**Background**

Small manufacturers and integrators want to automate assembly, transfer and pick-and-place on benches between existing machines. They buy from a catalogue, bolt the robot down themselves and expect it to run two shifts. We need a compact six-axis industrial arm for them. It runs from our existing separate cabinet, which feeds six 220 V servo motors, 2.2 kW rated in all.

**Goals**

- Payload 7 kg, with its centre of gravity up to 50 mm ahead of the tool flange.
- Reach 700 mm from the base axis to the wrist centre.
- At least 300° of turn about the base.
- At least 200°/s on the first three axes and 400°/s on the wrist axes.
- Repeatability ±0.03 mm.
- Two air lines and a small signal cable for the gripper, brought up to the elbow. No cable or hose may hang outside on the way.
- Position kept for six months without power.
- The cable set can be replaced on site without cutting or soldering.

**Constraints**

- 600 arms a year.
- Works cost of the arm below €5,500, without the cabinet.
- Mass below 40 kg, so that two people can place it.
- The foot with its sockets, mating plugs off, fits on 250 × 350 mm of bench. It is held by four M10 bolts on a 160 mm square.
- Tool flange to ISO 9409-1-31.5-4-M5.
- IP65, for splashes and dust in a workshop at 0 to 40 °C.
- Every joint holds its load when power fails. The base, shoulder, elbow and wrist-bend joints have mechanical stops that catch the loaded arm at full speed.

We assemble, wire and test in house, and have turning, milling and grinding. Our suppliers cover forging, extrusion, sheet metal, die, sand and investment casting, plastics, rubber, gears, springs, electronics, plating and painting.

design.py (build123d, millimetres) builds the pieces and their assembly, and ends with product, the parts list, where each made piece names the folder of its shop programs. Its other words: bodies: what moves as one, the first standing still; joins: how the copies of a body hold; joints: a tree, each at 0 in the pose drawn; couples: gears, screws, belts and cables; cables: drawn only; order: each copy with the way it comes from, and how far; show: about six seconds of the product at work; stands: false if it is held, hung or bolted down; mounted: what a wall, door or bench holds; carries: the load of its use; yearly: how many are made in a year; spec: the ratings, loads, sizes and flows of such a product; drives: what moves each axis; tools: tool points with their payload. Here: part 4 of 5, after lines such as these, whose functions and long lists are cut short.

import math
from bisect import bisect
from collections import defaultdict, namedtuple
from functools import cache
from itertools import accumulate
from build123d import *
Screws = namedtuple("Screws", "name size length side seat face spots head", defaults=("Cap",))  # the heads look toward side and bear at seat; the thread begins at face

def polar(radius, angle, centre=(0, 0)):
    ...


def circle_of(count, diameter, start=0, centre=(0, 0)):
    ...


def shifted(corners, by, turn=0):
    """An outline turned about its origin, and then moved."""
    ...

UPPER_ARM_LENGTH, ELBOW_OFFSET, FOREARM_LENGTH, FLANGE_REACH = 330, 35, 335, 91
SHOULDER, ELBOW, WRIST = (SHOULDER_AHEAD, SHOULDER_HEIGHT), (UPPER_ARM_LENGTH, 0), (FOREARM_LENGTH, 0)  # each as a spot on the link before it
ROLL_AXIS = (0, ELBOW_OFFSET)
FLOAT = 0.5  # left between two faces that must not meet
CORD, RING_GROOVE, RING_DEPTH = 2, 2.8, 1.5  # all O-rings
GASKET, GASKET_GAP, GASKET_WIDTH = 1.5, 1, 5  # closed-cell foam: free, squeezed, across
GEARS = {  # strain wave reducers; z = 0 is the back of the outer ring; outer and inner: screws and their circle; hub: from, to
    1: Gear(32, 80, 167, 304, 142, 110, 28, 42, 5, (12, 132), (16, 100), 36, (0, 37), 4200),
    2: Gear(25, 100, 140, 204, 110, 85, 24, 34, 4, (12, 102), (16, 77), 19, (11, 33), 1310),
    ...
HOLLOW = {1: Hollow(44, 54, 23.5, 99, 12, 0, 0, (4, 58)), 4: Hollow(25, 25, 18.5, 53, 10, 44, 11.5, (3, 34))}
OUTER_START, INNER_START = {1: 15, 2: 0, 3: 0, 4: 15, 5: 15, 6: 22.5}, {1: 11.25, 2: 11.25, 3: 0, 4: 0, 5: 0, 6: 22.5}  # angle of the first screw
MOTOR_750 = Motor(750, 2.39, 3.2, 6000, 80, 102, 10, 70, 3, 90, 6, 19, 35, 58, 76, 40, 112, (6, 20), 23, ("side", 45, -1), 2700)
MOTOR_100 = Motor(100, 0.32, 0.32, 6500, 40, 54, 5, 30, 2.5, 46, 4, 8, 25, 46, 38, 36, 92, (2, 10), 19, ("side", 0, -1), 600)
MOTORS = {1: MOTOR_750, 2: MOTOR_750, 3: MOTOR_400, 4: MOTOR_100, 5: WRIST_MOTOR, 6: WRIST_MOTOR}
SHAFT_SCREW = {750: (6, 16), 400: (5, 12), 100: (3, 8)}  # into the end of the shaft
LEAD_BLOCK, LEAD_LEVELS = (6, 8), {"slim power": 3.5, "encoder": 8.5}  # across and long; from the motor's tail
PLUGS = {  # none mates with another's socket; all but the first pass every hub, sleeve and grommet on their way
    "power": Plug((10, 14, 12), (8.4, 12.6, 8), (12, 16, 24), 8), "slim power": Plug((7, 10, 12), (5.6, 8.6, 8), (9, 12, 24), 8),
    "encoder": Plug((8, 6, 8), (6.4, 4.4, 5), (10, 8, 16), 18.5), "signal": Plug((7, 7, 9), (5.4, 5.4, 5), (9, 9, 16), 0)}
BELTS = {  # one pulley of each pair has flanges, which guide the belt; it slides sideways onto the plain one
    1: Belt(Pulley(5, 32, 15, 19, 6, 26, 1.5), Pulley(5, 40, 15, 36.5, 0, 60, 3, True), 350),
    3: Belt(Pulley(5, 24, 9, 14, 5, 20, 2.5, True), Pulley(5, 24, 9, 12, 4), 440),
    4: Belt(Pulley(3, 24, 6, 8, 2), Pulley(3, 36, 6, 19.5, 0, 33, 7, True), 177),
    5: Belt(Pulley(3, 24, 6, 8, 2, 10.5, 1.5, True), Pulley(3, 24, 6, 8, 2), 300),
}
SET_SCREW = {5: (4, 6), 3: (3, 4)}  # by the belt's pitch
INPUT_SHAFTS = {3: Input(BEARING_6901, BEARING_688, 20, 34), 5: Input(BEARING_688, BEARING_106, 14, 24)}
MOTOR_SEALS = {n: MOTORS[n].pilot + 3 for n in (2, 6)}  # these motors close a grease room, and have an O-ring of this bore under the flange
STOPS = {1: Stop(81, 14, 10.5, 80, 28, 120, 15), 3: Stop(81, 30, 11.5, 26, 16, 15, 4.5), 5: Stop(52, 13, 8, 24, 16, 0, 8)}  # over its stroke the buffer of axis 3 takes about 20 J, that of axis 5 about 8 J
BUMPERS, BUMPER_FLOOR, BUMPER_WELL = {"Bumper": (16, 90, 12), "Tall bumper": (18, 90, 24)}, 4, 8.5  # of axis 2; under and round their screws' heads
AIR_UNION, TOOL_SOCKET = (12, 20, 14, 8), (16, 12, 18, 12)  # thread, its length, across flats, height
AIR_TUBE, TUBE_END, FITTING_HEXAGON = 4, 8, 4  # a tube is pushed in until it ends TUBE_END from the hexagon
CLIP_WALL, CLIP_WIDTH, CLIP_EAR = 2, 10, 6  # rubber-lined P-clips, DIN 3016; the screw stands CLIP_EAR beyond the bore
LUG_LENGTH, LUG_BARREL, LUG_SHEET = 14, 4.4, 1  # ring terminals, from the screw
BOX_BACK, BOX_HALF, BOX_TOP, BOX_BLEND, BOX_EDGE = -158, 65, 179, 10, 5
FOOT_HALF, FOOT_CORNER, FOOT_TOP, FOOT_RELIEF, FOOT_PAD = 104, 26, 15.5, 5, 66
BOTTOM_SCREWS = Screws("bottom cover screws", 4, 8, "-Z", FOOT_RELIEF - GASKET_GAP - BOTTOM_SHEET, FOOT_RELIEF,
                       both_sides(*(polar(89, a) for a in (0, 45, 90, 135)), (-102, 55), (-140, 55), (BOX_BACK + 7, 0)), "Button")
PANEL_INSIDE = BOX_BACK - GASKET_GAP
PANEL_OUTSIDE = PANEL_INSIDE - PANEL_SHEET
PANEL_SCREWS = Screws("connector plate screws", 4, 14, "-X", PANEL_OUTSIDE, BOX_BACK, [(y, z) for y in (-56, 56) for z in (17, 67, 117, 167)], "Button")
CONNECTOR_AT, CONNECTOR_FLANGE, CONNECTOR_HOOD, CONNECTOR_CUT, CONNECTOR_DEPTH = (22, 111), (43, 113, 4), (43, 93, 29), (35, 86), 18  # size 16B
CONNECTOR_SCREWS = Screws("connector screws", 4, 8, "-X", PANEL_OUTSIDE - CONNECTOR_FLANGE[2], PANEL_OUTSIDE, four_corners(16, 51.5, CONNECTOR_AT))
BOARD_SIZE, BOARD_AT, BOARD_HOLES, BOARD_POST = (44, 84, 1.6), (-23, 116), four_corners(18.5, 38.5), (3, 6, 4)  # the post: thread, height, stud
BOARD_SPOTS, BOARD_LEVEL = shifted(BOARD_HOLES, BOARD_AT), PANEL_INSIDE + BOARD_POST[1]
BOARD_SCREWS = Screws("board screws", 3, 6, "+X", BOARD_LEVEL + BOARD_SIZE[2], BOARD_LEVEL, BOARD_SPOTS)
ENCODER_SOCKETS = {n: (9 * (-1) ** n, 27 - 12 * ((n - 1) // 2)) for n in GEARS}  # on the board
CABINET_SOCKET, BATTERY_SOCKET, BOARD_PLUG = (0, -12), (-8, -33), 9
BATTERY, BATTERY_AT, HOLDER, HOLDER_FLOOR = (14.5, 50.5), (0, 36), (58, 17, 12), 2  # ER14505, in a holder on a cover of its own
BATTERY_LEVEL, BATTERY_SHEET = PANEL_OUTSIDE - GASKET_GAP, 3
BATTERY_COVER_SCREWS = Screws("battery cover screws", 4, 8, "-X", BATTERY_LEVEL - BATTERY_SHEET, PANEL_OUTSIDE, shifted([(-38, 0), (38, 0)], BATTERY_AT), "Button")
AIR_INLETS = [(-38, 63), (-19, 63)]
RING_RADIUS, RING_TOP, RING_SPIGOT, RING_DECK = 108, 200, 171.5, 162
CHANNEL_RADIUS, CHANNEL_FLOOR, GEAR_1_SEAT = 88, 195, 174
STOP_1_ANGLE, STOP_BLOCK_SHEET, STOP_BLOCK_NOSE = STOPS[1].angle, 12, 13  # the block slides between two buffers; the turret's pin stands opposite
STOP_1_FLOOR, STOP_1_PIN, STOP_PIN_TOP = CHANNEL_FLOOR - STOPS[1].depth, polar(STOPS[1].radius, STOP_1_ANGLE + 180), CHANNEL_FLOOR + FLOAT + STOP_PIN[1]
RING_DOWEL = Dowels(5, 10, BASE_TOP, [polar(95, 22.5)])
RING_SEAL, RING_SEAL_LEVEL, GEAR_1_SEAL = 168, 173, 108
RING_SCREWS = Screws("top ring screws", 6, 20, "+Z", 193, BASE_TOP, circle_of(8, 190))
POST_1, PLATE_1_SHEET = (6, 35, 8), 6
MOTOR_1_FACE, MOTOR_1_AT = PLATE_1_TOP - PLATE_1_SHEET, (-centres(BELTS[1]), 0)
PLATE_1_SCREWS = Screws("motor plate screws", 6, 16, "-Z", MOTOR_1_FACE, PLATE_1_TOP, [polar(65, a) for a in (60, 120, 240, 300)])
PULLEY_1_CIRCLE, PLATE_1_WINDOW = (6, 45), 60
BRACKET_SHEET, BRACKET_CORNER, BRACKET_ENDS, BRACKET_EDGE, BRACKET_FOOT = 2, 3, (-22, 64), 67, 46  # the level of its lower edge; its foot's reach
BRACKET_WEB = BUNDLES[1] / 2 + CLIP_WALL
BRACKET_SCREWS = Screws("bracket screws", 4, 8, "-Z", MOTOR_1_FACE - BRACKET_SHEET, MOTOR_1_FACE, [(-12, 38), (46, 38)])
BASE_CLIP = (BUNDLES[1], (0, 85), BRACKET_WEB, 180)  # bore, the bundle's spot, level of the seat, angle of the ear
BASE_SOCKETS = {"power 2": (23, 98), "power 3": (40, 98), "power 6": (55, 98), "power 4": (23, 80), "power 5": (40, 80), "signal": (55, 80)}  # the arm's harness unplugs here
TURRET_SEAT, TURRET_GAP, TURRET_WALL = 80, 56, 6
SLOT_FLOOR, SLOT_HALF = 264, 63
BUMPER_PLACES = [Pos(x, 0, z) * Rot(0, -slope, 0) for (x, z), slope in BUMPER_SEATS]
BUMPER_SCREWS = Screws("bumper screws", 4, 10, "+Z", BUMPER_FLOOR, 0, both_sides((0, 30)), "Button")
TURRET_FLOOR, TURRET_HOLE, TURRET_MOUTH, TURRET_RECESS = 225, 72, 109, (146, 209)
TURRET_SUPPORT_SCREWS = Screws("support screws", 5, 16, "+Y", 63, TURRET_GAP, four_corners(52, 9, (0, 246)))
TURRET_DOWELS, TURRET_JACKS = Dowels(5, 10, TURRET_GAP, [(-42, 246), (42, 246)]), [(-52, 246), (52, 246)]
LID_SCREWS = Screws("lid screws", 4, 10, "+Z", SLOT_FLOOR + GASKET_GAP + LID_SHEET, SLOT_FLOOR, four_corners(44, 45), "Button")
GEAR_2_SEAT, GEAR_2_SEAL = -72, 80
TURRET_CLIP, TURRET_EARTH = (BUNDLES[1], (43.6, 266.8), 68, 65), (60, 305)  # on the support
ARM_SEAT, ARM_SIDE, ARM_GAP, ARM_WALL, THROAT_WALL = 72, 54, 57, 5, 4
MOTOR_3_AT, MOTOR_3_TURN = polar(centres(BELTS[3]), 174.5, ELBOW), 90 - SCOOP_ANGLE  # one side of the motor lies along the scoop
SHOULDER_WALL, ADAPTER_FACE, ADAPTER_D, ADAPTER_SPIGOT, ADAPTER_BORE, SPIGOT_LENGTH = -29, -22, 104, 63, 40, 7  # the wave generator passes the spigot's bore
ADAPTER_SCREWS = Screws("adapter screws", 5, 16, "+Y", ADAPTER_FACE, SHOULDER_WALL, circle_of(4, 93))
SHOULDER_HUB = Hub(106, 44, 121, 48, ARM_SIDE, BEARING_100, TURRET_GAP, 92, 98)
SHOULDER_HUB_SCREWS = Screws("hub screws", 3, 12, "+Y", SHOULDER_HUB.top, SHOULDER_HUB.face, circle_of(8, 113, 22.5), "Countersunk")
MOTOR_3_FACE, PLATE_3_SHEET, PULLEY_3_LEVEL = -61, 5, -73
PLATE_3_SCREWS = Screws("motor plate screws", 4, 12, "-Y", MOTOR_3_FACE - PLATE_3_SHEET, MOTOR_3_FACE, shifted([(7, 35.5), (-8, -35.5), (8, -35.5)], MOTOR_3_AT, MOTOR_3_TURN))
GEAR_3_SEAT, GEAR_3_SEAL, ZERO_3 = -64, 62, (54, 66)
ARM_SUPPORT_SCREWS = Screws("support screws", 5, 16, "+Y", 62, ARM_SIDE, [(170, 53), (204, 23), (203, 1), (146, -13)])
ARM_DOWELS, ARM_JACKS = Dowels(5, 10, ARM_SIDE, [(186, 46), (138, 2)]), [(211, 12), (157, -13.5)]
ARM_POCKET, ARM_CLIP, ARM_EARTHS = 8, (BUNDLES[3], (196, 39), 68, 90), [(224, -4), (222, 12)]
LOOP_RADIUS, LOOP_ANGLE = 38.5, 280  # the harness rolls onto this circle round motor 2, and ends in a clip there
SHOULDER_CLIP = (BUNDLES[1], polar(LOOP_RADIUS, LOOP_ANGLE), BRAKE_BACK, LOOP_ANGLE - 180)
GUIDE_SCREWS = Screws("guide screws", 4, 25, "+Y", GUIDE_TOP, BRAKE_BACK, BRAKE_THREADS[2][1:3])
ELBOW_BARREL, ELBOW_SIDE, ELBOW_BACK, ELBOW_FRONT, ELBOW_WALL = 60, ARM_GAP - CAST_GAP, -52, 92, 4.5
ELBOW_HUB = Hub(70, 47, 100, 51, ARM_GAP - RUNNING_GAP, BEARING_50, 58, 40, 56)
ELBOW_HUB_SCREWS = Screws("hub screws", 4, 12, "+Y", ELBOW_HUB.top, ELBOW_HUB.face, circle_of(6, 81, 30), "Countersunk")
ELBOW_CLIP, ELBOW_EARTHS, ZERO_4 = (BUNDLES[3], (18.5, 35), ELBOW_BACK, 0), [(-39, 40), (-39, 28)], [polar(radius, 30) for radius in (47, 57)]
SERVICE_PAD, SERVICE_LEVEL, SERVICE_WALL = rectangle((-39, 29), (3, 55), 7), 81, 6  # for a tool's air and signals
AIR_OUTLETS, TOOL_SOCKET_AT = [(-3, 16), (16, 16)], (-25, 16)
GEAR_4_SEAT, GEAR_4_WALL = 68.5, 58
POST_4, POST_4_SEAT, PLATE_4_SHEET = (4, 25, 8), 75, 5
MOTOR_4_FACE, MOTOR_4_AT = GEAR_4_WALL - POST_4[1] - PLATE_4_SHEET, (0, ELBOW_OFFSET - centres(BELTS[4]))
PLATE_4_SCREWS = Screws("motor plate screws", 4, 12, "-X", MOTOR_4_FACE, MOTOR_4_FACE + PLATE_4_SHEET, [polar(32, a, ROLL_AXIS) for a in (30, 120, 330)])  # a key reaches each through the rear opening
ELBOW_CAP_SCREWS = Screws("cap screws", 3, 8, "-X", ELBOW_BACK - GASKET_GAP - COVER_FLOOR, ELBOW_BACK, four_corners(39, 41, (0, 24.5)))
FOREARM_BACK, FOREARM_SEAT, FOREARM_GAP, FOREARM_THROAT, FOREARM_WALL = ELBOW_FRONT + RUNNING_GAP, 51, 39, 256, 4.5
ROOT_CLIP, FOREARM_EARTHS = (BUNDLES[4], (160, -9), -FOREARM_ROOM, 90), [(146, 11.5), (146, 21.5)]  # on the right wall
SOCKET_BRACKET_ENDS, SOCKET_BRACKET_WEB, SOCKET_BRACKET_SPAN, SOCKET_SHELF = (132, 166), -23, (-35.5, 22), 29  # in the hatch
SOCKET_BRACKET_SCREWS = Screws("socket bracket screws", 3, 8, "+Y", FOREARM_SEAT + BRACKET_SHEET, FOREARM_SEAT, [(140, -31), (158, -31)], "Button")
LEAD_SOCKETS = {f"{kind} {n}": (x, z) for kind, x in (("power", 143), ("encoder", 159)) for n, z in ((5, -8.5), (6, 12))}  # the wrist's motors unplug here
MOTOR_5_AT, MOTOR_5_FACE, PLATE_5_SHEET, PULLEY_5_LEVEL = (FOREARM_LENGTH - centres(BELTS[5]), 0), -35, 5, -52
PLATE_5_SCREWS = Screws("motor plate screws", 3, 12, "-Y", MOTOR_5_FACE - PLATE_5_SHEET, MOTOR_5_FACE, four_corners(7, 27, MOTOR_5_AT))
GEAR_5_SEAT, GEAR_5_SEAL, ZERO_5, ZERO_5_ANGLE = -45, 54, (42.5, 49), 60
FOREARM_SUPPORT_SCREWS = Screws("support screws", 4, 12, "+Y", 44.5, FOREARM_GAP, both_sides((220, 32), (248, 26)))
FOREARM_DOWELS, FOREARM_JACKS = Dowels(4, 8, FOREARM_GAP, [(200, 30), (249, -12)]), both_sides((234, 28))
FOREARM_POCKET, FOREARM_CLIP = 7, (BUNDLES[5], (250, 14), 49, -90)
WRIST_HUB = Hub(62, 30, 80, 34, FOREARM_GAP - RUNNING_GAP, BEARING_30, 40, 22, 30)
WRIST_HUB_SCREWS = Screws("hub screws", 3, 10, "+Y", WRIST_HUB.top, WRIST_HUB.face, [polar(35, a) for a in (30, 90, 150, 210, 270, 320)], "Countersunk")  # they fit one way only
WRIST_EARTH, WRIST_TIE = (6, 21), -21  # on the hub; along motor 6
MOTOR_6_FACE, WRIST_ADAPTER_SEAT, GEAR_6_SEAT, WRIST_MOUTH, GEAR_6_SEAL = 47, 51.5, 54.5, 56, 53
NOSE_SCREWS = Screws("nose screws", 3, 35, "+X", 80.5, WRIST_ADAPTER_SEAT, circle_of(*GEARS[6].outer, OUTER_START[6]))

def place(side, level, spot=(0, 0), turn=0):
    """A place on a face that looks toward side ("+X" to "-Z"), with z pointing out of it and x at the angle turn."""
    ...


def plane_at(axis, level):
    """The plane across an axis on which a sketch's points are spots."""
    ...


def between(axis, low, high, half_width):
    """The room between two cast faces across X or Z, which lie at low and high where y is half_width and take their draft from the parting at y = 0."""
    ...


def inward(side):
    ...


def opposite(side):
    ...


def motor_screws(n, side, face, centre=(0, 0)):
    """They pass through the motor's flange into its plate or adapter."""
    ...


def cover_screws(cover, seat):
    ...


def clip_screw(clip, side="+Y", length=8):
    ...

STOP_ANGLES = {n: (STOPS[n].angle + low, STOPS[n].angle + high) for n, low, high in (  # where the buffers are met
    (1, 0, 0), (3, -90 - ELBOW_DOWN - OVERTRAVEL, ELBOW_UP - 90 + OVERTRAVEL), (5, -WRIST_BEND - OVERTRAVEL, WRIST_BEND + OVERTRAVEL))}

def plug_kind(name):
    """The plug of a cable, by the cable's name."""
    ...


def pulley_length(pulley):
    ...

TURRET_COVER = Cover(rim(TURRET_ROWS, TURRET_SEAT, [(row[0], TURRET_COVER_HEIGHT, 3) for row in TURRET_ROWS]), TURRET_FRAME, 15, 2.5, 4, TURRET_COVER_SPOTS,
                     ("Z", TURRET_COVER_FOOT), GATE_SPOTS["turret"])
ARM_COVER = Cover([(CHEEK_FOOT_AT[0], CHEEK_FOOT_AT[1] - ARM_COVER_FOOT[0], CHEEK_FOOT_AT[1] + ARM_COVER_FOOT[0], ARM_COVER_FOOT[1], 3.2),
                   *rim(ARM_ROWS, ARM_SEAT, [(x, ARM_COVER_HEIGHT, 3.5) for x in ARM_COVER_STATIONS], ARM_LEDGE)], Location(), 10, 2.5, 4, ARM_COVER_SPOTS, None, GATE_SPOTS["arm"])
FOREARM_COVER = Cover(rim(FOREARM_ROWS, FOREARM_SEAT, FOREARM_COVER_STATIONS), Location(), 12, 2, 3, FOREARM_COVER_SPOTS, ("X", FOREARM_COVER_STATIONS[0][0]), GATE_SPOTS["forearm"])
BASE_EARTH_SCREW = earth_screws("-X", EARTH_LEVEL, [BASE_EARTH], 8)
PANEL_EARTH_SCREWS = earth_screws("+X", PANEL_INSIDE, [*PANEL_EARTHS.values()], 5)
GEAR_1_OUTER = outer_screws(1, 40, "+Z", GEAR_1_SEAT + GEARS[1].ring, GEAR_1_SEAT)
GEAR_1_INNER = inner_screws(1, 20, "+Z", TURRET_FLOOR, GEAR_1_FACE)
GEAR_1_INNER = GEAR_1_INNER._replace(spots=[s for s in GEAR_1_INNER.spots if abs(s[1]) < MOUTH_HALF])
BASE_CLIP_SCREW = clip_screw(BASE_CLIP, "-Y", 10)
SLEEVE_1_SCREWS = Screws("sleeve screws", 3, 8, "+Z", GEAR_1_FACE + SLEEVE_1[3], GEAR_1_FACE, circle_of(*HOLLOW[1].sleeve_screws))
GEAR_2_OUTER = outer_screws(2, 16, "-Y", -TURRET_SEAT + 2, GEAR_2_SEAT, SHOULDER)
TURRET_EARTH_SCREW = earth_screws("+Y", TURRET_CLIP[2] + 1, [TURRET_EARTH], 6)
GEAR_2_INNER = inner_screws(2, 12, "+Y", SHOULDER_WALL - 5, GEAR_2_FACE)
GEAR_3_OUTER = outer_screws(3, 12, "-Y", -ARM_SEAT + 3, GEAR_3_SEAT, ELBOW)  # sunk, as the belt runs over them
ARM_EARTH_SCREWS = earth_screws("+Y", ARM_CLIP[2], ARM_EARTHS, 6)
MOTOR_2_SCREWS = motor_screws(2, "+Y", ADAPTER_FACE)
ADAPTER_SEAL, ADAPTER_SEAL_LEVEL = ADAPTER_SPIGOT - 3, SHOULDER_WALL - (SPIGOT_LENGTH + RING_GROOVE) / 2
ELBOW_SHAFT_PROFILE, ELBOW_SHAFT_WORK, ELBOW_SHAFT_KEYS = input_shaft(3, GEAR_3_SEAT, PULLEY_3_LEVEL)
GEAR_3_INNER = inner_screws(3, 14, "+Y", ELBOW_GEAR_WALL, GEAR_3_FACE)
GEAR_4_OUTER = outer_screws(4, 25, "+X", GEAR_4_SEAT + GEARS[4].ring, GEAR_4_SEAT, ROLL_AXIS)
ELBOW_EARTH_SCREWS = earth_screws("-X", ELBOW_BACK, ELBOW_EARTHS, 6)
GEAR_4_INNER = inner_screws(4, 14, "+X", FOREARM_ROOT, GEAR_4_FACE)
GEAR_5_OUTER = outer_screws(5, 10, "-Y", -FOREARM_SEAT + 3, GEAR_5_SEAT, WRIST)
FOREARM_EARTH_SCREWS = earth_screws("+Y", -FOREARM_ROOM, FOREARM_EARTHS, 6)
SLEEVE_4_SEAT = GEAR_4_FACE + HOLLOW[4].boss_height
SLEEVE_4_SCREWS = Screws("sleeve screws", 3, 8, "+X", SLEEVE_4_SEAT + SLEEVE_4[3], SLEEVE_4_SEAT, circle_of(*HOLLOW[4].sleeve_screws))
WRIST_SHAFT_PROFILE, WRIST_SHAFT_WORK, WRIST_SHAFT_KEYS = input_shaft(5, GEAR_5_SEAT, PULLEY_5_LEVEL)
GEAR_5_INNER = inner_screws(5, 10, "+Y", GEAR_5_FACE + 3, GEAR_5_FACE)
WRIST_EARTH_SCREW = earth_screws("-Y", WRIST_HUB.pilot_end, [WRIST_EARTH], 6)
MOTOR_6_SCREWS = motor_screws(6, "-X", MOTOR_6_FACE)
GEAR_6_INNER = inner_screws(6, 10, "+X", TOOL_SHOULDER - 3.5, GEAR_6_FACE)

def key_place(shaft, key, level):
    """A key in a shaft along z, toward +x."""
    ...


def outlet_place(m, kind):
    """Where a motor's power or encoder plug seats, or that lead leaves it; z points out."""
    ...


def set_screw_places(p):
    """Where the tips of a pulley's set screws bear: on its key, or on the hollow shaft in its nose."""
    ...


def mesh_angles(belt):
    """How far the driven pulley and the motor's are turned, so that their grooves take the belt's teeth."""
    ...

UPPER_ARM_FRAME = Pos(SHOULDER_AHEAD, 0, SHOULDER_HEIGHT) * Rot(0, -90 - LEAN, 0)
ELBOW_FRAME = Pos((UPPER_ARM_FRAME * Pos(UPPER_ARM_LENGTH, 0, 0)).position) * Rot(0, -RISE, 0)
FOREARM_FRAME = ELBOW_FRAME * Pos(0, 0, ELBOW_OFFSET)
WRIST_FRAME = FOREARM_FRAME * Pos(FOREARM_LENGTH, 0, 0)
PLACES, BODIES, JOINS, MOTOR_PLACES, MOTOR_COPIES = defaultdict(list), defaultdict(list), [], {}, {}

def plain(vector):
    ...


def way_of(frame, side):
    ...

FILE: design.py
class Link(namedtuple("Link", "body frame")):
    """A body of the robot. Each method places copies on it, and gives the steps that put them in."""

    def copies(self, piece, *places):
        first = len(PLACES[piece]) + 1
        PLACES[piece] += [self.frame * spot for spot in places or [Location()]]
        names = [f"{piece}-{k}" for k in range(first, len(PLACES[piece]) + 1)]
        BODIES[self.body] += names
        return names

    def step(self, names, side, travel):
        return [{"put": names, "from": way_of(self.frame, side), "travel": travel}]

    def start(self, piece, *places):
        return [{"put": self.copies(piece, *places)}]

    def fit(self, piece, side, travel, *places, join=None):
        names = self.copies(piece, *places)
        if join:
            JOINS.extend([name, *join] for name in names)
        return self.step(names, side, travel)

    def screw(self, s, travel=None):
        return self.fit(f"{s.head} screw M{s.size}x{s.length}", s.side, travel or s.length + 5, *(place(s.side, s.seat, spot) for spot in s.spots))

    def group(self, name, side, travel, *steps):
        return [{"group": name, "steps": sum(steps, [])}, *self.step([f"@{name}"], side, travel)]

    def turning(self, body):
        return Link(body, self.frame)

    def seal(self, bore, side, level, spot=(0, 0)):
        """An O-ring in the groove of a face."""
        return self.fit(f"O-ring {bore}", side, 30, place(side, level + inward(side) * RING_DEPTH / 2, spot))

    def dowels(self, dowels, into, side="+Y"):
        return self.fit(f"Dowel {dowels.d}x{dowels.length}", side, 20, *(place(side, dowels.face + inward(side) * dowels.length / 2, spot) for spot in dowels.spots), join=(into, "press"))

    def posts(self, post, side, level, spots):
        return self.fit("Standoff M{}x{}".format(*post), side, 20, *(place(side, level, spot) for spot in spots))

    def shims(self, screws):
        """One in each hole of a flat cover's gasket."""
        return self.fit("Shim ring", screws.side, 20, *(place(screws.side, screws.face, spot) for spot in screws.spots))

    def earth(self, name, travel=None):
        screws, turns = EARTH_POINTS[name]
        return self.fit("Earth lug", screws.side, travel or 20, *(place(screws.side, screws.face, spot, turn) for spot, turn in zip(screws.spots, turns))) + self.screw(screws, travel)

    def buffers(self, n, side, face, spot, into):
        low, high = (place(side, face + inward(side) * STOPS[n].depth, spot, angle) for angle in STOP_ANGLES[n])
        return self.fit(f"Buffer {n}", side, 20, high, low * Pos(0, 0, STOPS[n].depth - FLOAT) * Rot(180, 0, 0), join=(f"{into}-1", "glue"))

    def hub(self, piece, hub, screws, travel, *more):
        seal = self.fit(f"O-ring {hub.bearing.bore - 3}", "+Y", 20, place("+Y", hub.bearing_at + hub.bearing.width / 2))
        return self.group(piece.lower(), "+Y", travel, self.start(piece), seal, *more) + self.screw(screws)

    def ties(self, piece, *places):
        return [{"put": self.copies(piece, *places), "in_place": "tied"}]

    def sealant(self, piece, *between):
        bead, = self.copies(piece)
        JOINS.extend([bead, f"{other}-1", "glue"] for other in between)
        return [{"put": [bead], "in_place": "poured"}]

    def clip(self, clip, side="+Y", travel=30, length=8):
        return self.fit(f"P-clip {clip[0]}", side, travel, place(side, clip[2], clip[1], clip[3])) + self.screw(clip_screw(clip, side, length), travel)

    def covers(self, cover, seat, seal, right, left):
        steps = []
        for way, side, piece in ((-1, "-Y", right), (1, "+Y", left)):
            flip = Rot(180 * (right == left and way < 0), 0, 0)
            steps += gasket(seal, self, side, way * seat)
            steps += self.fit(piece, side, 40, Pos(0, way * (seat + GASKET_GAP), 0) * flip) + self.screw(cover_screws(cover, way * seat), 40)
        return steps


base, turret, upper_arm, elbow = Link("base", Location()), Link("turret", Location()), Link("upper arm", UPPER_ARM_FRAME), Link("elbow", ELBOW_FRAME)
forearm, wrist, flange = Link("forearm", FOREARM_FRAME), Link("wrist", WRIST_FRAME), Link("flange", WRIST_FRAME)
EARTH_POINTS = {  # the screws, and the angles of their lugs' barrels; on a link the first wire arrives and the second goes on
    "plate": (PANEL_EARTH_SCREWS, (0, 0, 0)), "base": (BASE_EARTH_SCREW, (-90,)), "turret": (TURRET_EARTH_SCREW, (222,)), "upper arm": (ARM_EARTH_SCREWS, (30, 180)),
    "elbow": (ELBOW_EARTH_SCREWS, (0, 0)), "forearm": (FOREARM_EARTH_SCREWS, (180, 180)), "wrist": (WRIST_EARTH_SCREW, (180,))}
BRACKETS = {  # its link, the middle of its sheet, its sockets, and the angle that they are turned by
    "Harness bracket": (base, BRACKET_WEB + BRACKET_SHEET / 2, BASE_SOCKETS, 0), "Socket bracket": (forearm, SOCKET_SHELF - BRACKET_SHEET / 2, LEAD_SOCKETS, 90)}
TOOL_PLUG = Link(elbow.body, ELBOW_FRAME * place("-Z", SERVICE_LEVEL - TOOL_SOCKET[1], TOOL_SOCKET_AT))
INPUTS = {n: f"input {n}" if n in BELTS else f"rotor {n}" for n in GEARS}


def gear(n, side, seat, outer, inner, spot, turn=0):
    """The copies of a reducer between two links; spot is its axis on the link outer, and turn the angle of its keyway on the link that carries its motor."""
    cam = Link(INPUTS[n], (inner if n == 2 else outer).frame)
    return [*outer.copies(f"Flexspline {n}", place(side, seat, spot, OUTER_START[n])), *outer.copies(f"Gear seal {n}", place(side, seat, spot)),
            *inner.copies(f"Circular spline {n}", place(side, seat)), *cam.copies(f"Wave generator {n}", place(side, seat, (0, 0) if n == 2 else spot, turn))]


def motor_part(part, m):
    return f"{part} {m.watts} W{' with leads' * (part == 'Encoder' and m.outlet[0] == 'leads')}"


def motor(n, carrier, spot, turn=0):
    """The steps that set a motor on its plate or adapter, with the key. The rotor is turned by turn."""
    m = MOTORS[n]
    MOTOR_PLACES[n] = frame = carrier.frame * spot
    still, rotor = Link(carrier.body, frame), Link(f"rotor {n}", frame * Rot(0, 0, turn))
    MOTOR_COPIES[n] = unit = [*(still.copies(motor_part(part, m))[0] for part in ("Stator", "Brake", "Encoder")), *rotor.copies(motor_part("Rotor", m))]
    return still.step(unit, "-Z", 50) + rotor.fit("Key {0}x{0}x{1}".format(*m.key), "+X", 15, key_place(m.shaft, m.key[0], m.key_at), join=(unit[3], "press"))


def outlet(name):
    """The frame in which a motor's plug seats, or its lead leaves it."""
    n = int(name[-1])
    carrier = (base, upper_arm, upper_arm, elbow, forearm, wrist)[n - 1]
    return Link(carrier.body, MOTOR_PLACES[n] * outlet_place(MOTORS[n], plug_kind(name)))


def socket(bracket, name):
    """The frame in which a plug seats in a bracket."""
    link, level, spots, turn = BRACKETS[bracket]
    return Link(link.body, link.frame * place("-Y", level - PLUGS[plug_kind(name)].socket[2] / 2, spots[name], turn))


def plug(name, seat, mate):
    """It latches"""
    return seat.fit(f"{plug_kind(name).capitalize()} plug", "+Z", 30, join=(mate, "press"))


def motor_plug(name):
    """It comes past the motor's tail, where the cover is off, and is pushed home."""
    n = int(name[-1])
    step, = plug(name, outlet(name), MOTOR_COPIES[n][2])
    if MOTORS[n].outlet[0] != "side":
        return [step]
    return [{"put": step["put"], "path": [plain(Vector(step["from"]) * (PLUGS[plug_kind(name)].tongue[2] + 1)), plain(Plane(MOTOR_PLACES[n]).z_dir * -40)]}]


def end_screw(n, carrier, side, seat):
    """Draws a wave generator onto its motor's shaft."""
    return carrier.turning(INPUTS[n]).screw(Screws("end screw", *SHAFT_SCREW[MOTORS[n].watts], side, seat, seat, [(0, 0)]))


def pulley_name(p):
    return f"{'Pulley' if p.flanged else 'Plain pulley'} {p.pitch}M {p.teeth} bore {p.bore:g}"


def pulley(p, link):
    """The steps that fit a pulley at the origin of link, with its set screws."""
    size, length = SET_SCREW[p.pitch]
    steps = link.fit(pulley_name(p), "+Z", 40)
    for radius, level, angle in set_screw_places(p):
        steps += Link(link.body, link.frame * Rot(0, 0, angle)).fit(f"Set screw M{size}x{length}", "+X", 25, place("+X", radius + length, (0, level)))
    return steps


class Stage:
    """A belt from a motor, whose shaft points toward side, to a gear. level: the pulleys' face nearest the motor; sockets: the angle that the motor is turned by."""

    def __init__(self, n, carrier, side, level, axis, face, motor_at, sockets):
        self.n, self.carrier, self.side, self.level, self.axis, self.face, self.motor_at, self.sockets = n, carrier, side, level, axis, face, motor_at, sockets
        self.belt, self.length, self.pulleys = BELTS[n], pulley_length(BELTS[n].motor), {}
        self.angle = math.degrees(math.atan2(motor_at[1] - axis[1], motor_at[0] - axis[0]))
        self.driven_turn, self.motor_turn = (self.angle + angle for angle in mesh_angles(self.belt))
        flip = Pos(0, 0, self.length) * Rot(180, 0, 0) if n in HOLLOW else Location()
        self.input = Link(INPUTS[n], carrier.frame * place(side, level, axis, self.driven_turn) * flip)

    def motor(self):
        steps = motor(self.n, self.carrier, place(self.side, self.face, self.motor_at, self.sockets), self.motor_turn - self.sockets)
        steps += self.carrier.screw(motor_screws(self.n, opposite(self.side), self.face, self.motor_at), MOTORS[self.n].length + 10)
        return steps + self.pulley("motor", Link(f"rotor {self.n}", self.carrier.frame * place(self.side, self.level, self.motor_at, self.motor_turn)))

    def pulley(self, which="driven", link=None):
        steps = pulley(getattr(self.belt, which), link or self.input)
        self.pulleys[which] = steps[0]["put"][0]
        return steps

    def shaft(self, piece, keys, driven, seat):
        """The step that pushes the input shaft, with its inner key and tail bearing, through the wave generator; and those that fit its lip seal, its outer key and its pulley."""
        n, link = self.n, Link(INPUTS[self.n], self.carrier.frame * Pos(self.axis[0], 0, self.axis[1]) * Rot(0, -self.driven_turn, 0))
        start = link.start(piece)
        outer, inner = (link.fit(f"Key {b}x{b}x{long}", "+X", 15, place("+Y", 0) * key_place(GEARS[n].bore, b, level), join=(f"{piece}-1", "press")) for b, long, level in keys)
        tail = bearing(INPUT_SHAFTS[n].tail, driven, INPUTS[n], "+Y", seat + GEARS[n].stack, (0, 0), journal=piece)
        housing, outside = {3: ("Upper arm-1", -ARM_SEAT), 5: ("Forearm-1", -FOREARM_SEAT)}[n]
        seal = self.carrier.fit(f"Shaft seal {GEARS[n].bore}", "-Y", 25, place("+Y", outside, self.axis), join=(housing, "press"))
        return link.group(piece.lower(), "+Y", 60, start, inner, tail), seal + outer + self.pulley()

    def wind(self):
        # The slack belt is looped over the flanged pulley alone; the plain one enters it sideways. The plate is then drawn with a spring balance, screwed down, and the span's note checked
        return [{"put": self.carrier.copies(f"Belt {self.n}", place(self.side, self.level, self.axis, self.angle) * Pos(0, 0, self.length / 2)), "in_place": "wound"}]


def bearing(b, outer, inner, side, level, spot, seat=None, journal=None):
    """The step that sets a bearing, which begins at y = level. Both rings slip on; where its seat or journal is named, the ring takes retaining compound."""
    spot = place("+Y", level, spot)
    rings = [*outer.copies(f"{b.name} bearing outer ring", spot), *outer.turning(inner).copies(f"{b.name} bearing inner ring", spot)]
    JOINS.extend([one, f"{other}-1", "glue"] for one, other in zip(rings, (seat, journal)) if other)
    return outer.step(rings, side, 30)


def input_bearing(n, carrier, seat, spot, housing, shaft):
    b = INPUT_SHAFTS[n].bearing
    return bearing(b, carrier, INPUTS[n], "+Y", seat + GEARS[n].hub[0] - b.width, spot, housing, shaft)


def side_support(piece, link, driven, hub, spot, screws, dowels, housing, *more):
    """Closes a fork: the support comes over the dowels and the hub with its bearing in it."""
    support = link.group(piece.lower(), "+Y", 60, link.start(piece), bearing(hub.bearing, link, driven.body, "-Y", hub.bearing_at, spot, piece), *more)
    return link.dowels(dowels, f"{housing}-1") + support + link.screw(screws, 40)


def gasket(piece, link, side, face):
    """A gasket, squeezed evenly between a face and its cover."""
    middle = face - inward(side) * GASKET_GAP / 2
    return link.fit(piece, side, 20, plane_at(side[1], middle).location * Pos(0, 0, -GASKET / 2))

STAGES = {
    1: Stage(1, base, "+Z", GEAR_1_SEAT - HOLLOW[1].tail - pulley_length(BELTS[1].driven), (0, 0), MOTOR_1_FACE, MOTOR_1_AT, 0),
    3: Stage(3, upper_arm, "-Y", PULLEY_3_LEVEL, ELBOW, MOTOR_3_FACE, MOTOR_3_AT, 180 + MOTOR_3_TURN),
    4: Stage(4, elbow, "+X", GEAR_4_SEAT - HOLLOW[4].tail - pulley_length(BELTS[4].driven), ROLL_AXIS, MOTOR_4_FACE, MOTOR_4_AT, 180),
    5: Stage(5, forearm, "-Y", PULLEY_5_LEVEL, WRIST, MOTOR_5_FACE, MOTOR_5_AT, 180),
}
MOTOR_2_SOCKETS, MOTOR_6_SOCKETS = 0, -90
STOP_BLOCK_PLACE = Rot(0, 0, STOP_1_ANGLE) * place("+X", STOPS[1].radius - STOP_BLOCK_SHEET / 2 - FLOAT, (0, STOP_1_FLOOR))
ELBOW_CAP_PLACE = Plane((ELBOW_BACK - GASKET_GAP, 0, 0), x_dir=(0, 1, 0), z_dir=(0, 0, 1)).location

# ---------------------------------------------------------------- order of assembly


def build_base():
    stage = STAGES[1]
    return [
        base.start("Base"),
        base.group(
            "gear 1", "+Z", 90, base.start("Top ring"), base.dowels(RING_DOWEL, "Top ring-1", "-Z"), base.fit(f"O-ring {RING_SEAL}", "-Z", 30, Pos(0, 0, RING_SEAL_LEVEL + RING_GROOVE / 2)),
            base.seal(GEAR_1_SEAL, "+Z", GEAR_1_SEAT), base.buffers(1, "+Z", CHANNEL_FLOOR, (0, 0), "Top ring"),
            base.step(gear(1, "+Z", GEAR_1_SEAT, base, turret, (0, 0), stage.driven_turn), "+Z", 70), base.screw(GEAR_1_OUTER), stage.pulley(),
            stage.input.screw(Screws("pulley screws", 4, 25, "+Z", stage.length, 0, circle_of(*PULLEY_1_CIRCLE))), base.posts(POST_1, "-Z", RING_DECK, PLATE_1_SCREWS.spots)),
        base.screw(RING_SCREWS),
        stage.wind(),
        base.group("motor 1", "-Z", 180, base.start("Motor plate 1"), stage.motor()),
        base.screw(PLATE_1_SCREWS, 140),
    ]


def build_turret():
    bumpers = [Link(turret.body, seat) for seat in BUMPER_PLACES]
    return [
        base.fit("Stop block", "+Z", 25, STOP_BLOCK_PLACE, join=("Top ring-1", "rests")),
        turret.group("turret", "+Z", 60, turret.start("Turret"), turret.fit("Stop pin 12x24", "-Z", 30, place("-Z", STOP_PIN_TOP, STOP_1_PIN), join=("Turret-1", "press"))),
        turret.screw(GEAR_1_INNER, 70),
        turret.fit("Turret sleeve", "+Z", 160),
        turret.screw(SLEEVE_1_SCREWS, 70),
        gasket("Lid gasket", turret, "+Z", SLOT_FLOOR),
        turret.shims(LID_SCREWS),
        turret.fit("Turret lid", "+Z", 30, Pos(0, 0, SLOT_FLOOR + GASKET_GAP)),
        turret.screw(LID_SCREWS),
        *(seat.fit(piece, "+Z", 30) + seat.screw(BUMPER_SCREWS, 35) for piece, seat in zip(BUMPERS, bumpers)),
    ]


def build_upper_arm():
    arm = upper_arm
    return [
        turret.seal(GEAR_2_SEAL, "+Y", GEAR_2_SEAT, SHOULDER),
        arm.group(
            "upper arm", "+Y", 150, arm.start("Upper arm"), input_bearing(3, arm, GEAR_3_SEAT, ELBOW, "Upper arm", "Elbow input shaft"),
            arm.step(gear(2, "+Y", GEAR_2_SEAT, turret, arm, SHOULDER, MOTOR_2_SOCKETS), "-Y", 50), arm.screw(GEAR_2_INNER, 110),
            arm.group(
                "motor 2", "+Y", 130, motor(2, arm, place("-Y", ADAPTER_FACE, turn=MOTOR_2_SOCKETS)),
                arm.group("shoulder adapter", "-Y", 50, arm.start("Shoulder adapter"), arm.seal(MOTOR_SEALS[2], "+Y", ADAPTER_FACE)), arm.screw(MOTOR_2_SCREWS, MOTORS[2].length + 10),
                arm.fit(f"O-ring {ADAPTER_SEAL}", "-Y", 40, place("-Y", ADAPTER_SEAL_LEVEL + RING_GROOVE / 2))),
            arm.screw(ADAPTER_SCREWS, 130), end_screw(2, arm, "-Y", GEAR_2_SEAT + GEARS[2].hub[0]), arm.hub("Shoulder hub", SHOULDER_HUB, SHOULDER_HUB_SCREWS, 60)),
        turret.screw(GEAR_2_OUTER),
        side_support("Turret support", turret, arm, SHOULDER_HUB, SHOULDER, TURRET_SUPPORT_SCREWS, TURRET_DOWELS, "Turret"),
        turret.sealant("Turret seam", "Turret", "Turret support"),
    ]


def build_elbow():
    arm, stage_3, stage_4 = upper_arm, STAGES[3], STAGES[4]
    shaft, driven_pulley = stage_3.shaft("Elbow input shaft", ELBOW_SHAFT_KEYS, elbow, GEAR_3_SEAT)
    return [
        arm.seal(GEAR_3_SEAL, "+Y", GEAR_3_SEAT, ELBOW),
        elbow.group(
            "elbow", "+Y", 180, elbow.start("Elbow housing"),
            elbow.group("gear 3", "-Y", 50, [{"put": gear(3, "+Y", GEAR_3_SEAT, arm, elbow, ELBOW, stage_3.driven_turn)}], shaft), elbow.screw(GEAR_3_INNER, 100),
            elbow.group("gear 4", "+X", 70, [{"put": gear(4, "+X", GEAR_4_SEAT, elbow, forearm, ROLL_AXIS)}], stage_4.pulley()), elbow.screw(GEAR_4_OUTER),
            elbow.posts(POST_4, "-X", GEAR_4_WALL, PLATE_4_SCREWS.spots), stage_4.wind(),
            elbow.group(
                "motor 4", "-X", 120, elbow.start("Motor plate 4"), stage_4.motor(),
                elbow.fit("Small grommet", "-X", 15, place("-X", MOTOR_4_FACE, ROLL_AXIS), join=("Motor plate 4-1", "snap"))),
            elbow.screw(PLATE_4_SCREWS, 100), elbow.hub("Elbow hub", ELBOW_HUB, ELBOW_HUB_SCREWS, 30),
            elbow.fit("Air union", "+Z", 35, *(Pos(*spot, SERVICE_LEVEL) for spot in AIR_OUTLETS)), elbow.fit("Tool socket", "+Z", 30, Pos(*TOOL_SOCKET_AT, SERVICE_LEVEL))),
        arm.screw(GEAR_3_OUTER),
        driven_pulley,
        side_support("Arm support", arm, elbow, ELBOW_HUB, ELBOW, ARM_SUPPORT_SCREWS, ARM_DOWELS, "Upper arm", arm.buffers(3, "-Y", ARM_GAP, ELBOW, "Arm support")),
        arm.group("motor 3", "-Y", 140, arm.start("Motor plate 3"), stage_3.motor()),
        stage_3.wind(),
        arm.screw(PLATE_3_SCREWS, 30),
    ]


def build_forearm():
    return [
        forearm.group("forearm", "+X", 40, forearm.start("Forearm"), input_bearing(5, forearm, GEAR_5_SEAT, WRIST, "Forearm", "Wrist input shaft")),
        forearm.screw(GEAR_4_INNER, 200),
        forearm.fit("Forearm sleeve", "+X", 250),
        forearm.screw(SLEEVE_4_SCREWS, 180),
        forearm.fit("Throat plug", "+X", 20, place("+X", FOREARM_THROAT), join=("Forearm-1", "press")),
    ]


def build_wrist():
    stage = STAGES[5]
    shaft, driven_pulley = stage.shaft("Wrist input shaft", WRIST_SHAFT_KEYS, wrist, GEAR_5_SEAT)
    return [
        forearm.seal(GEAR_5_SEAL, "+Y", GEAR_5_SEAT, WRIST),
        wrist.group(
            "wrist", "+Y", 130, wrist.start("Wrist body"),
            wrist.group("gear 5", "-Y", 40, [{"put": gear(5, "+Y", GEAR_5_SEAT, forearm, wrist, WRIST, stage.driven_turn)}], shaft), wrist.screw(GEAR_5_INNER, 80),
            wrist.group(
                "motor 6", "+X", 120, wrist.start("Wrist adapter"), wrist.seal(MOTOR_SEALS[6], "-X", MOTOR_6_FACE), motor(6, wrist, place("+X", MOTOR_6_FACE, turn=MOTOR_6_SOCKETS)),
                wrist.screw(MOTOR_6_SCREWS, MOTORS[6].length + 10), wrist.ties("Motor tie", place("+X", WRIST_TIE))),
            wrist.seal(GEAR_6_SEAL, "+X", GEAR_6_SEAT), wrist.step(gear(6, "+X", GEAR_6_SEAT, wrist, flange, (0, 0), MOTOR_6_SOCKETS), "+X", 40),
            end_screw(6, wrist, "+X", GEAR_6_SEAT + GEARS[6].hub[1]), wrist.fit("Nose", "+X", 40), wrist.screw(NOSE_SCREWS), flange.fit("Tool flange", "+X", 30),
            flange.screw(GEAR_6_INNER),
            wrist.hub("Wrist hub", WRIST_HUB, WRIST_HUB_SCREWS, 30, wrist.earth("wrist"))),
        forearm.screw(GEAR_5_OUTER),
        driven_pulley,
        side_support("Forearm support", forearm, wrist, WRIST_HUB, WRIST, FOREARM_SUPPORT_SCREWS, FOREARM_DOWELS, "Forearm", forearm.buffers(5, "-Y", FOREARM_GAP, WRIST, "Forearm support")),
        forearm.sealant("Forearm seam", "Forearm", "Forearm support"),
        forearm.group("motor 5", "-Y", 130, forearm.start("Motor plate 5"), stage.motor()),
        stage.wind(),
        forearm.screw(PLATE_5_SCREWS, 30),
    ]


def bracket_sockets(bracket):
    """The steps that latch each socket into a bracket, and plug the harness in."""
    steps = []
    for name in BRACKETS[bracket][2]:
        seat = socket(bracket, name)
        steps += seat.fit(f"{plug_kind(name).capitalize()} socket", "-Z", 30, join=(f"{bracket}-1", "snap"))
        steps += plug(name, seat, steps[-1]["put"][0])
    return steps


def wire_and_close():
    # The harness is made and tested on the bench, and drawn up from the base with its plugs on. Each pair of clips is closed with its axis at mid-travel, where the bundle has no twist.
    holder = place("+X", BATTERY_LEVEL, BATTERY_AT)
    return [
        base.group(
            "harness bracket", "-Z", 140, base.start("Harness bracket"), base.clip(BASE_CLIP, "-Y", length=BASE_CLIP_SCREW.length),
            base.fit("Nut M4", "+Y", 15, place("+Y", BRACKET_WEB + BRACKET_SHEET, BASE_CLIP_SCREW.spots[0])), bracket_sockets("Harness bracket")),
        base.screw(BRACKET_SCREWS, 130),
        *(motor_plug(f"{kind} {n}") for n in (1, 2, 3, 4) for kind in ("power", "encoder")),
        turret.earth("turret"),
        turret.clip(TURRET_CLIP),
        upper_arm.fit("Loop guide", "+Y", 40),
        upper_arm.screw(GUIDE_SCREWS),
        upper_arm.clip(SHOULDER_CLIP),
        upper_arm.earth("upper arm"),
        upper_arm.clip(ARM_CLIP),
        plug("signal", TOOL_PLUG, "Tool socket-1"),
        elbow.earth("elbow"),
        elbow.clip(ELBOW_CLIP, "-X"),
        forearm.earth("forearm", 110),
        forearm.clip(ROOT_CLIP, travel=110),
        forearm.group("socket bracket", "+Y", 60, forearm.start("Socket bracket"), bracket_sockets("Socket bracket")),
        forearm.screw(SOCKET_BRACKET_SCREWS),
        forearm.clip(FOREARM_CLIP),
        base.earth("base", 30),
        gasket("Connector plate gasket", base, "-X", BOX_BACK),
        base.shims(PANEL_SCREWS),
        base.group(
            "connector plate", "-X", 60, base.start("Connector plate"), base.fit("Connector", "-X", 40, place("-X", PANEL_OUTSIDE, CONNECTOR_AT, 180)), base.screw(CONNECTOR_SCREWS),
            base.posts(BOARD_POST, "+X", PANEL_INSIDE, BOARD_SPOTS), base.fit("Battery board", "+X", 20, place("+X", BOARD_LEVEL, BOARD_AT)), base.screw(BOARD_SCREWS),
            base.fit("Air union", "-X", 35, *(place("-X", PANEL_OUTSIDE, spot) for spot in AIR_INLETS)), base.earth("plate")),
        base.screw(PANEL_SCREWS),
        gasket("Battery gasket", base, "-X", PANEL_OUTSIDE),
        base.shims(BATTERY_COVER_SCREWS),
        base.group(
            "battery cover", "-X", 30, base.start("Battery cover"), base.fit("Cell holder", "+X", 20, holder, join=("Battery cover-1", "glue")),
            base.fit("Battery", "+X", 25, holder * Pos(0, 0, HOLDER_FLOOR + BATTERY[0] / 2) * Rot(0, 90, 0), join=("Cell holder-1", "snap"))),
        base.screw(BATTERY_COVER_SCREWS),
        gasket("Bottom gasket", base, "-Z", FOOT_RELIEF),
        base.shims(BOTTOM_SCREWS),
        base.fit("Bottom cover", "-Z", 20, Pos(0, 0, BOTTOM_SCREWS.seat)),
        base.screw(BOTTOM_SCREWS),
        turret.covers(TURRET_COVER, TURRET_SEAT, "Turret gasket", "Right turret cover", "Left turret cover"),
        upper_arm.covers(ARM_COVER, ARM_SEAT, "Arm gasket", "Right arm cover", "Left arm cover"),
        gasket("Elbow gasket", elbow, "-X", ELBOW_BACK),
        elbow.fit("Elbow cap", "-X", 40, ELBOW_CAP_PLACE),
        elbow.screw(ELBOW_CAP_SCREWS, 30),
        forearm.covers(FOREARM_COVER, FOREARM_SEAT, "Forearm gasket", "Forearm cover", "Forearm cover"),
    ]


ORDER = [step for build in (build_base, build_turret, build_upper_arm, build_elbow, build_forearm, build_wrist, wire_and_close) for steps in build() for step in steps]

# ---------------------------------------------------------------- harness

CABLE_D = {**{f"power {n}": 4.5 if m is MOTOR_750 else 4 for n, m in MOTORS.items()}, **{f"encoder {n}": 3 for n in MOTORS}, "air 1": AIR_TUBE, "air 2": AIR_TUBE, "signal": 4,
           "earth 1": 2.5, "earth 2": 2.5}  # in a bundle, earth 1 crosses the next joint and earth 2 leaves or joins at a clip
COLOURS = {"power": "orange", "encoder": "green", "air": "blue", "signal": "grey", "earth": "yellow"}
BEND = 3.4  # a fixed cable's bend radius over its diameter
LOOP_BEND = 34  # the least radius of the bundle that rolls with axis 2, over all its travel: 7.5 diameters of the thickest cable in it
LANES = {  # where each cable lies in the bundle that passes axes 1 and 2, axis 3, axis 4, the forearm's clip and axis 5
    1: {"power 2": (-2.8, 0.1), "power 3": (4.7, 3.5), "power 4": (4.5, -3.7), "power 5": (2.9, -0.1), "power 6": (0.3, 3), "encoder 2": (-1.1, -6.3), "encoder 3": (6.3, 0.4),
        "encoder 4": (2.3, 5.9), "encoder 5": (1.9, -6.1), "encoder 6": (-6.2, -1.5), "air 1": (-3.9, -4.2), "air 2": (-4.1, 4.2), "signal": (0.1, -3), "earth 1": (-6.4, 1.3), "earth 2": (-1.3, 6.4)},
    3: {"power 4": (-4.3, 1.9), "power 5": (-1.3, 4.5), "power 6": (2.7, 3.8), "encoder 4": (-2.1, -1), "encoder 5": (0, 1.2), "encoder 6": (-3.8, -3.5),
        "air 1": (-0.5, -4.7), "air 2": (3.3, -3.4), "signal": (4.7, 0.4), "earth 1": (0.6, -1.5), "earth 2": (-5.3, -1.2)},
    4: {"power 5": (-2.4, 0.3), "power 6": (2, 1.4), "encoder 5": (2.1, -2.1), "encoder 6": (-0.9, -2.8), "earth 2": (-0.8, 3.1)},
    "forearm": {"power 6": (1.5, 0), "encoder 6": (-1.9, 0.6), "earth 1": (-1, -2)},
    5: {"power 6": (0, 0), "encoder 6": (0, 3.5), "earth 1": (0, -3.3)},
}
RIBBON = sorted((name for name in LANES[1] if name not in ("power 2", "encoder 2", "earth 2")), key=lambda name: -LANES[1][name][0])  # side by side between motor 2 and the shoulder hub
RIBBON_RADIUS, LEDGE_SLOPE = 42.5, 13.3  # the bundle runs down at this angle from the turret's window
INSERT_BACK = PANEL_OUTSIDE + CONNECTOR_DEPTH
POLES = {"power 1": 13, "power 2": 8, "power 3": 3, "power 4": -2, "power 5": -6.5, "power 6": -11, "signal": -15.5, "earth": 14.5}  # across the back of the connector


def at(link, x, y, z, radius=None):
    """A corner of a cable's way, with a radius if it has one of its own."""
    return link.body, (link.frame * Pos(x, y, z)).position, radius


def run(corners, radius, lanes=((0, 0),), across=(1, 2, 3)):
    """The stations (body, point, direction) of a cable that follows a line of corners with round bends, in its lane of the bundle at each; the last lane holds from there on."""
    points = [corner[1] for corner in corners]
    ways = [(b - a).normalized() for a, b in zip(points, points[1:])]
    side, stations = (Vector(across) - ways[0] * Vector(across).dot(ways[0])).normalized(), []
    for k, ((body, point, own), before, after) in enumerate(zip(corners, ways[:1] + ways, ways + ways[-1:])):
        angle, (u, v) = before.get_angle(after), lanes[min(k, len(lanes) - 1)]
        leg = (own or radius) * math.tan(math.radians(angle / 2))
        stations.append((body, point - before * leg + side * u + before.cross(side) * v, before))
        if angle > 1:
            side = side.rotate(Axis((0, 0, 0), before.cross(after)), angle)
            stations.append((body, point + after * leg + side * u + after.cross(side) * v, after))
    return stations


def backward(stations):
    return [(body, point, -way) for body, point, way in stations[::-1]]


def stretch(stations, first=None, last=None):
    """The part of a way between two corners that lie on its straights."""
    start, end = (min(range(len(stations)), key=lambda k: (stations[k][1] - corner[1]).length) if corner else default for corner, default in ((first, 0), (last, len(stations))))
    return stations[start:end + 1]


def onward(name, stations, lead, *corners, bend=BEND):
    """Carries a cable on alone: straight for lead, then through the corners."""
    body, point, way = stations[-1]
    return stations + run([(body, point, None), (corners[0][0], point + way * lead, None), *corners], bend * CABLE_D[name])[1:]


def from_behind(name, stations, lead, *corners):
    """The same from a way's first station; the corners are counted from there."""
    return backward(onward(name, backward(stations), lead, *corners))


def end_at(link, length, lead):
    """The last two corners of a cable: in line with what it ends in."""
    return at(link, 0, 0, length + lead), at(link, 0, 0, length)


def plug_end(name, seat, lead, turn=180):
    """The signal plug is an angled one, and takes its cable from the side turn."""
    across, _, long = PLUGS[plug_kind(name)].body
    if name == "signal":
        return end_at(Link(seat.body, seat.frame * Pos(0, 0, long / 2) * Rot(0, 0, turn) * Rot(0, 90, 0)), across / 2, lead)
    return end_at(seat, long, lead)


def socket_end(bracket, name, lead):
    seat = socket(bracket, name)
    return end_at(Link(seat.body, seat.frame * Rot(180, 0, 0)), PLUGS[plug_kind(name)].socket[2], lead)


def lug_end(link, name, lead, k=0):
    screws, turns = EARTH_POINTS[name]
    return end_at(Link(link.body, link.frame * place(screws.side, screws.face, screws.spots[k], turns[k]) * Pos(0, 0, LUG_BARREL / 2) * Rot(0, 90, 0)), LUG_LENGTH, lead)


def board_end(spot):
    return end_at(Link(base.body, place("+X", BOARD_LEVEL + BOARD_SIZE[2], shifted([spot], BOARD_AT)[0])), BOARD_PLUG, 11)


def in_clip(link, clip, along, radius=None, side="+Y"):
    """A corner on the line through a P-clip."""
    return at(Link(link.body, link.frame * place(side, clip[2], clip[1], clip[3])), 0, along, CLIP_WALL + clip[0] / 2, radius)


def on_the_plate(name):
    """The last corners of a cable that ends on the connector plate."""
    kind, n = name.split()[0], name[-1]
    if name in POLES:
        x, y = INSERT_BACK + CABLE_D[name] / 2, CONNECTOR_AT[0] + POLES[name]
        return [at(base, x + 12, y, 72), at(base, x, y, CONNECTOR_AT[1] - 10)]
    if kind == "air":
        return end_at(Link(base.body, place("+X", PANEL_OUTSIDE, AIR_INLETS[int(n) - 1])), TUBE_END, 24)
    if kind == "earth":
        return [at(base, -137, 18, 53), *lug_end(base, "plate", 9.5, 2)] if n == "1" else lug_end(base, "plate", 9.5, 1)
    end = board_end(ENCODER_SOCKETS[int(n)])
    return [at(base, end[0][1].X, end[0][1].Y - 1.2 * int(n), 70), *end]


def to_motor_1(name):
    """From the connector plate, round a service loop."""
    side, end = 1 if name in POLES else -1, on_the_plate(name)
    loop = [at(base, 66, -20 * side, 23), at(base, 66, 50 * side, 23), at(base, -112, 46 * side, 23), at(base, end[0][1].X, end[0][1].Y, 26)]
    return backward(run([*plug_end(name, outlet(name), 30)[::-1], *loop, *end], BEND * CABLE_D[name]))


def base_lead(name):
    """From the connector, round a service loop, to its socket in the harness bracket."""
    row, column = divmod(list(BASE_SOCKETS).index(name), 3)
    back, level = socket_end("Harness bracket", name, 0)[1], 52 - 6 * row
    x, y, lane = back[1].X, 59 - 15 * row + 5 * column, 45 + 5 * column
    corners = [back, at(base, x, y, back[1].Z), at(base, x, y, level), at(base, -12, lane + 31, level), at(base, -55, lane, level), at(base, -128, lane - 2, level)]
    return backward(run([*corners, *on_the_plate(name)], BEND * CABLE_D[name]))


BASE_CLAMP, TURRET_CLAMP = in_clip(base, BASE_CLIP, 5, side="-Y"), in_clip(turret, TURRET_CLIP, -5)


def shoulder_loop(name):
    """From the clip in the base through the turret's, and in a loop that rolls with axis 2 to the clip on motor 2. The loop wears a slippery braided sleeve"""
    level, y, front = (TURRET_FLOOR + SLOT_FLOOR) / 2 - 2, TURRET_CLAMP[1].Y, in_clip(turret, TURRET_CLIP, 15.6)
    fixed = [BASE_CLAMP, at(turret, 0, 0, level, 20), at(turret, 0, y, level, 17.5), at(turret, front[1].X, y, level - front[1].X * math.tan(math.radians(LEDGE_SLOPE))), front, TURRET_CLAMP]
    rolling = [in_clip(turret, TURRET_CLIP, -10.5, LOOP_BEND), at(turret, -6.2, y, 276.4, LOOP_BEND), at(turret, -1.8, y, 348.8, LOOP_BEND)]
    x, z = polar(47.3, 174)
    wrapped = [at(upper_arm, x, y, z, LOOP_RADIUS), in_clip(upper_arm, SHOULDER_CLIP, -27.3, LOOP_RADIUS), in_clip(upper_arm, SHOULDER_CLIP, CLIP_WIDTH / 2)]
    return run(fixed + rolling + wrapped, 16.5, [LANES[1][name]], (*polar(1, LEDGE_SLOPE), 0))


def from_the_base(name):
    """Up to the clip on motor 2: from a plug in the harness bracket, or from the connector plate round a service loop."""
    stations, (u, v) = shoulder_loop(name), LANES[1][name]
    if name in BASE_SOCKETS:
        x, z = BASE_SOCKETS[name]
        end = plug_end(name, socket("Harness bracket", name), 17 if z < BASE_CLIP[1][1] else 23, -90)
        return from_behind(name, stations, 30, at(base, x, end[0][1].Y, 50), *end[name == "signal":])
    side = 1 if name.startswith("earth") else -1
    corners = [BASE_CLAMP, at(base, 0, 0, 36), at(base, 70, side * 5, 36), at(base, 70, side * 55, 36), at(base, -50, side * 49, 38), at(base, -108, side * 49, 40)]
    return backward(onward(name, run(corners, 22, [(u, -v)], (*polar(1, LEDGE_SLOPE), 0)), 22, *on_the_plate(name))) + stations[1:]

def into_the_arm(name):
    """On from the clip on motor 2, through the shoulder hub."""
    k, stations = RIBBON.index(name), from_the_base(name)
    level, floor = stations[-1][1].Y, 39 - 1.3 * CABLE_D[name]
    angle = math.degrees((sum(CABLE_D[other] for other in RIBBON[:k]) + (CABLE_D[name] - sum(CABLE_D[other] for other in RIBBON)) / 2) / RIBBON_RADIUS)
    (x, z), (u, v) = polar(RIBBON_RADIUS, angle), polar(RIBBON_RADIUS + 3, angle - 30)
    return onward(name, stations, 9, *[at(upper_arm, u, level, v)] * (angle > -15), at(upper_arm, x, level, z), at(upper_arm, x, floor, z), at(upper_arm, 70, floor, z))


def through_window(x, z, level):
    return [at(upper_arm, x - 32, 30, z - 6), at(upper_arm, x, 30, z), at(upper_arm, x, level, z)]


ARM_CLAMP, ELBOW_CLAMP = [in_clip(upper_arm, ARM_CLIP, along) for along in (-5, 5)], [in_clip(elbow, ELBOW_CLIP, along, side="-X") for along in (5, -5)]  # in and out
ARM_WAY = [*through_window(138.5, 27, 77), in_clip(upper_arm, ARM_CLIP, -24), *ARM_CLAMP, in_clip(upper_arm, ARM_CLIP, 15, 25), at(upper_arm, 258, 81, 43, 25), at(upper_arm, 276, 82, -50, 25),
           at(upper_arm, UPPER_ARM_LENGTH, 86, 0, 28), at(elbow, 0, 56, 0), at(elbow, 0, 30, 0, 24), in_clip(elbow, ELBOW_CLIP, 25, 18, "-X"), *ELBOW_CLAMP]
ROLL_WAY = [in_clip(elbow, ELBOW_CLIP, -38, 16.7, "-X"), at(elbow, -16, *ROLL_AXIS), at(elbow, MOTOR_4_FACE, *ROLL_AXIS), at(forearm, SLEEVE_4_SEAT + 6, 0, 0),
            at(forearm, ROOT_CLIP[1][0] + 23, 0, 1.5), in_clip(forearm, ROOT_CLIP, 23), in_clip(forearm, ROOT_CLIP, -5)]
WRIST_WAY = [at(forearm, 196, 54.8, 24), at(forearm, 224, 54.8, 24), in_clip(forearm, FOREARM_CLIP, 10), in_clip(forearm, FOREARM_CLIP, -10), at(forearm, 305, 56, 24.5),
             at(forearm, 361, 56, 24.5), at(forearm, 361, 57, -3.5), at(forearm, 331, 57, 0.5), at(wrist, -4, 40, 0.5)]


def trunk(name):
    """From the arm's window to the elbow's clip, and on through axis 4 if the cable has a lane there."""
    lanes = [LANES[3][name]] * (len(ARM_WAY) + 1) + [LANES[4].get(name)]
    return run(ARM_WAY + ROLL_WAY * (name in LANES[4]), 17.7, lanes, (0, 1, 0))


def to_the_wrist(name):
    """The three lines leave the forearm's clip side by side, and lie so under the tie on motor 6."""
    return run(WRIST_WAY, 13.5, [LANES["forearm"][name]] * 4 + [LANES[5][name]], (0, 1, 0))


def up_the_arm(name):
    """From the base to a plug, or to a fitting on the elbow."""
    kind, n = name.split()[0], name[-1]
    if name not in RIBBON:
        return onward(name, from_the_base(name), 20, *plug_end(name, outlet(name), 24))
    if name not in LANES[3]:
        return onward(name, into_the_arm(name), 20, *through_window(*{"power": (139, 17.5, 88), "encoder": (135, 19, 82)}[kind]), *plug_end(name, outlet(name), {"power": 17, "encoder": 15}[kind]))
    stations = into_the_arm(name) + trunk(name)
    if name in LEAD_SOCKETS:
        return onward(name, stations, {"power": 14, "encoder": 18}[kind], *plug_end(name, socket("Socket bracket", name), 14))
    if kind == "air":
        return onward(name, stations, 17, *end_at(Link(elbow.body, ELBOW_FRAME * place("-Z", SERVICE_LEVEL, AIR_OUTLETS[int(n) - 1])), TUBE_END, 28))
    return onward(name, stations, 24.5, *plug_end(name, TOOL_PLUG, 8)) if kind == "signal" else onward(name, stations, 17, *plug_end(name, outlet(name), 50))


def under_the_tie(name):
    """Through the wrist's hub and back along the brake of motor 6; and the level and side at which it lies there."""
    stations = to_the_wrist(name)
    z = (WRIST_FRAME.inverse() * Pos(stations[-1][1])).position.Z
    y = math.sqrt(((MOTOR_100.brake + CABLE_D[name]) / 2) ** 2 - z**2)
    return stations, y, z


def motor_lead(name):
    """From its socket in the forearm's bracket to motor 5 or 6."""
    (kind, n), d = name.split(), CABLE_D[name]
    start = socket_end("Socket bracket", name, {"power": 14.4, "encoder": 18}[kind])[::-1]
    if n == "5":
        return run([*start, at(forearm, 184, 55.5, -20), *end_at(outlet(name), 0, 19)], BEND * d)
    stations, y, z = under_the_tie(name)
    stations = run([*start, at(forearm, 178, 54.4, 18 + 3 * (kind == "power"))], BEND * d) + stations
    return onward(name, stations, 40 - y, at(wrist, MOTOR_6_FACE - MOTOR_100.length + LEAD_LEVELS[plug_kind(name)] + 7, y, z), *end_at(outlet(name), 0, 16), bend=3.1)
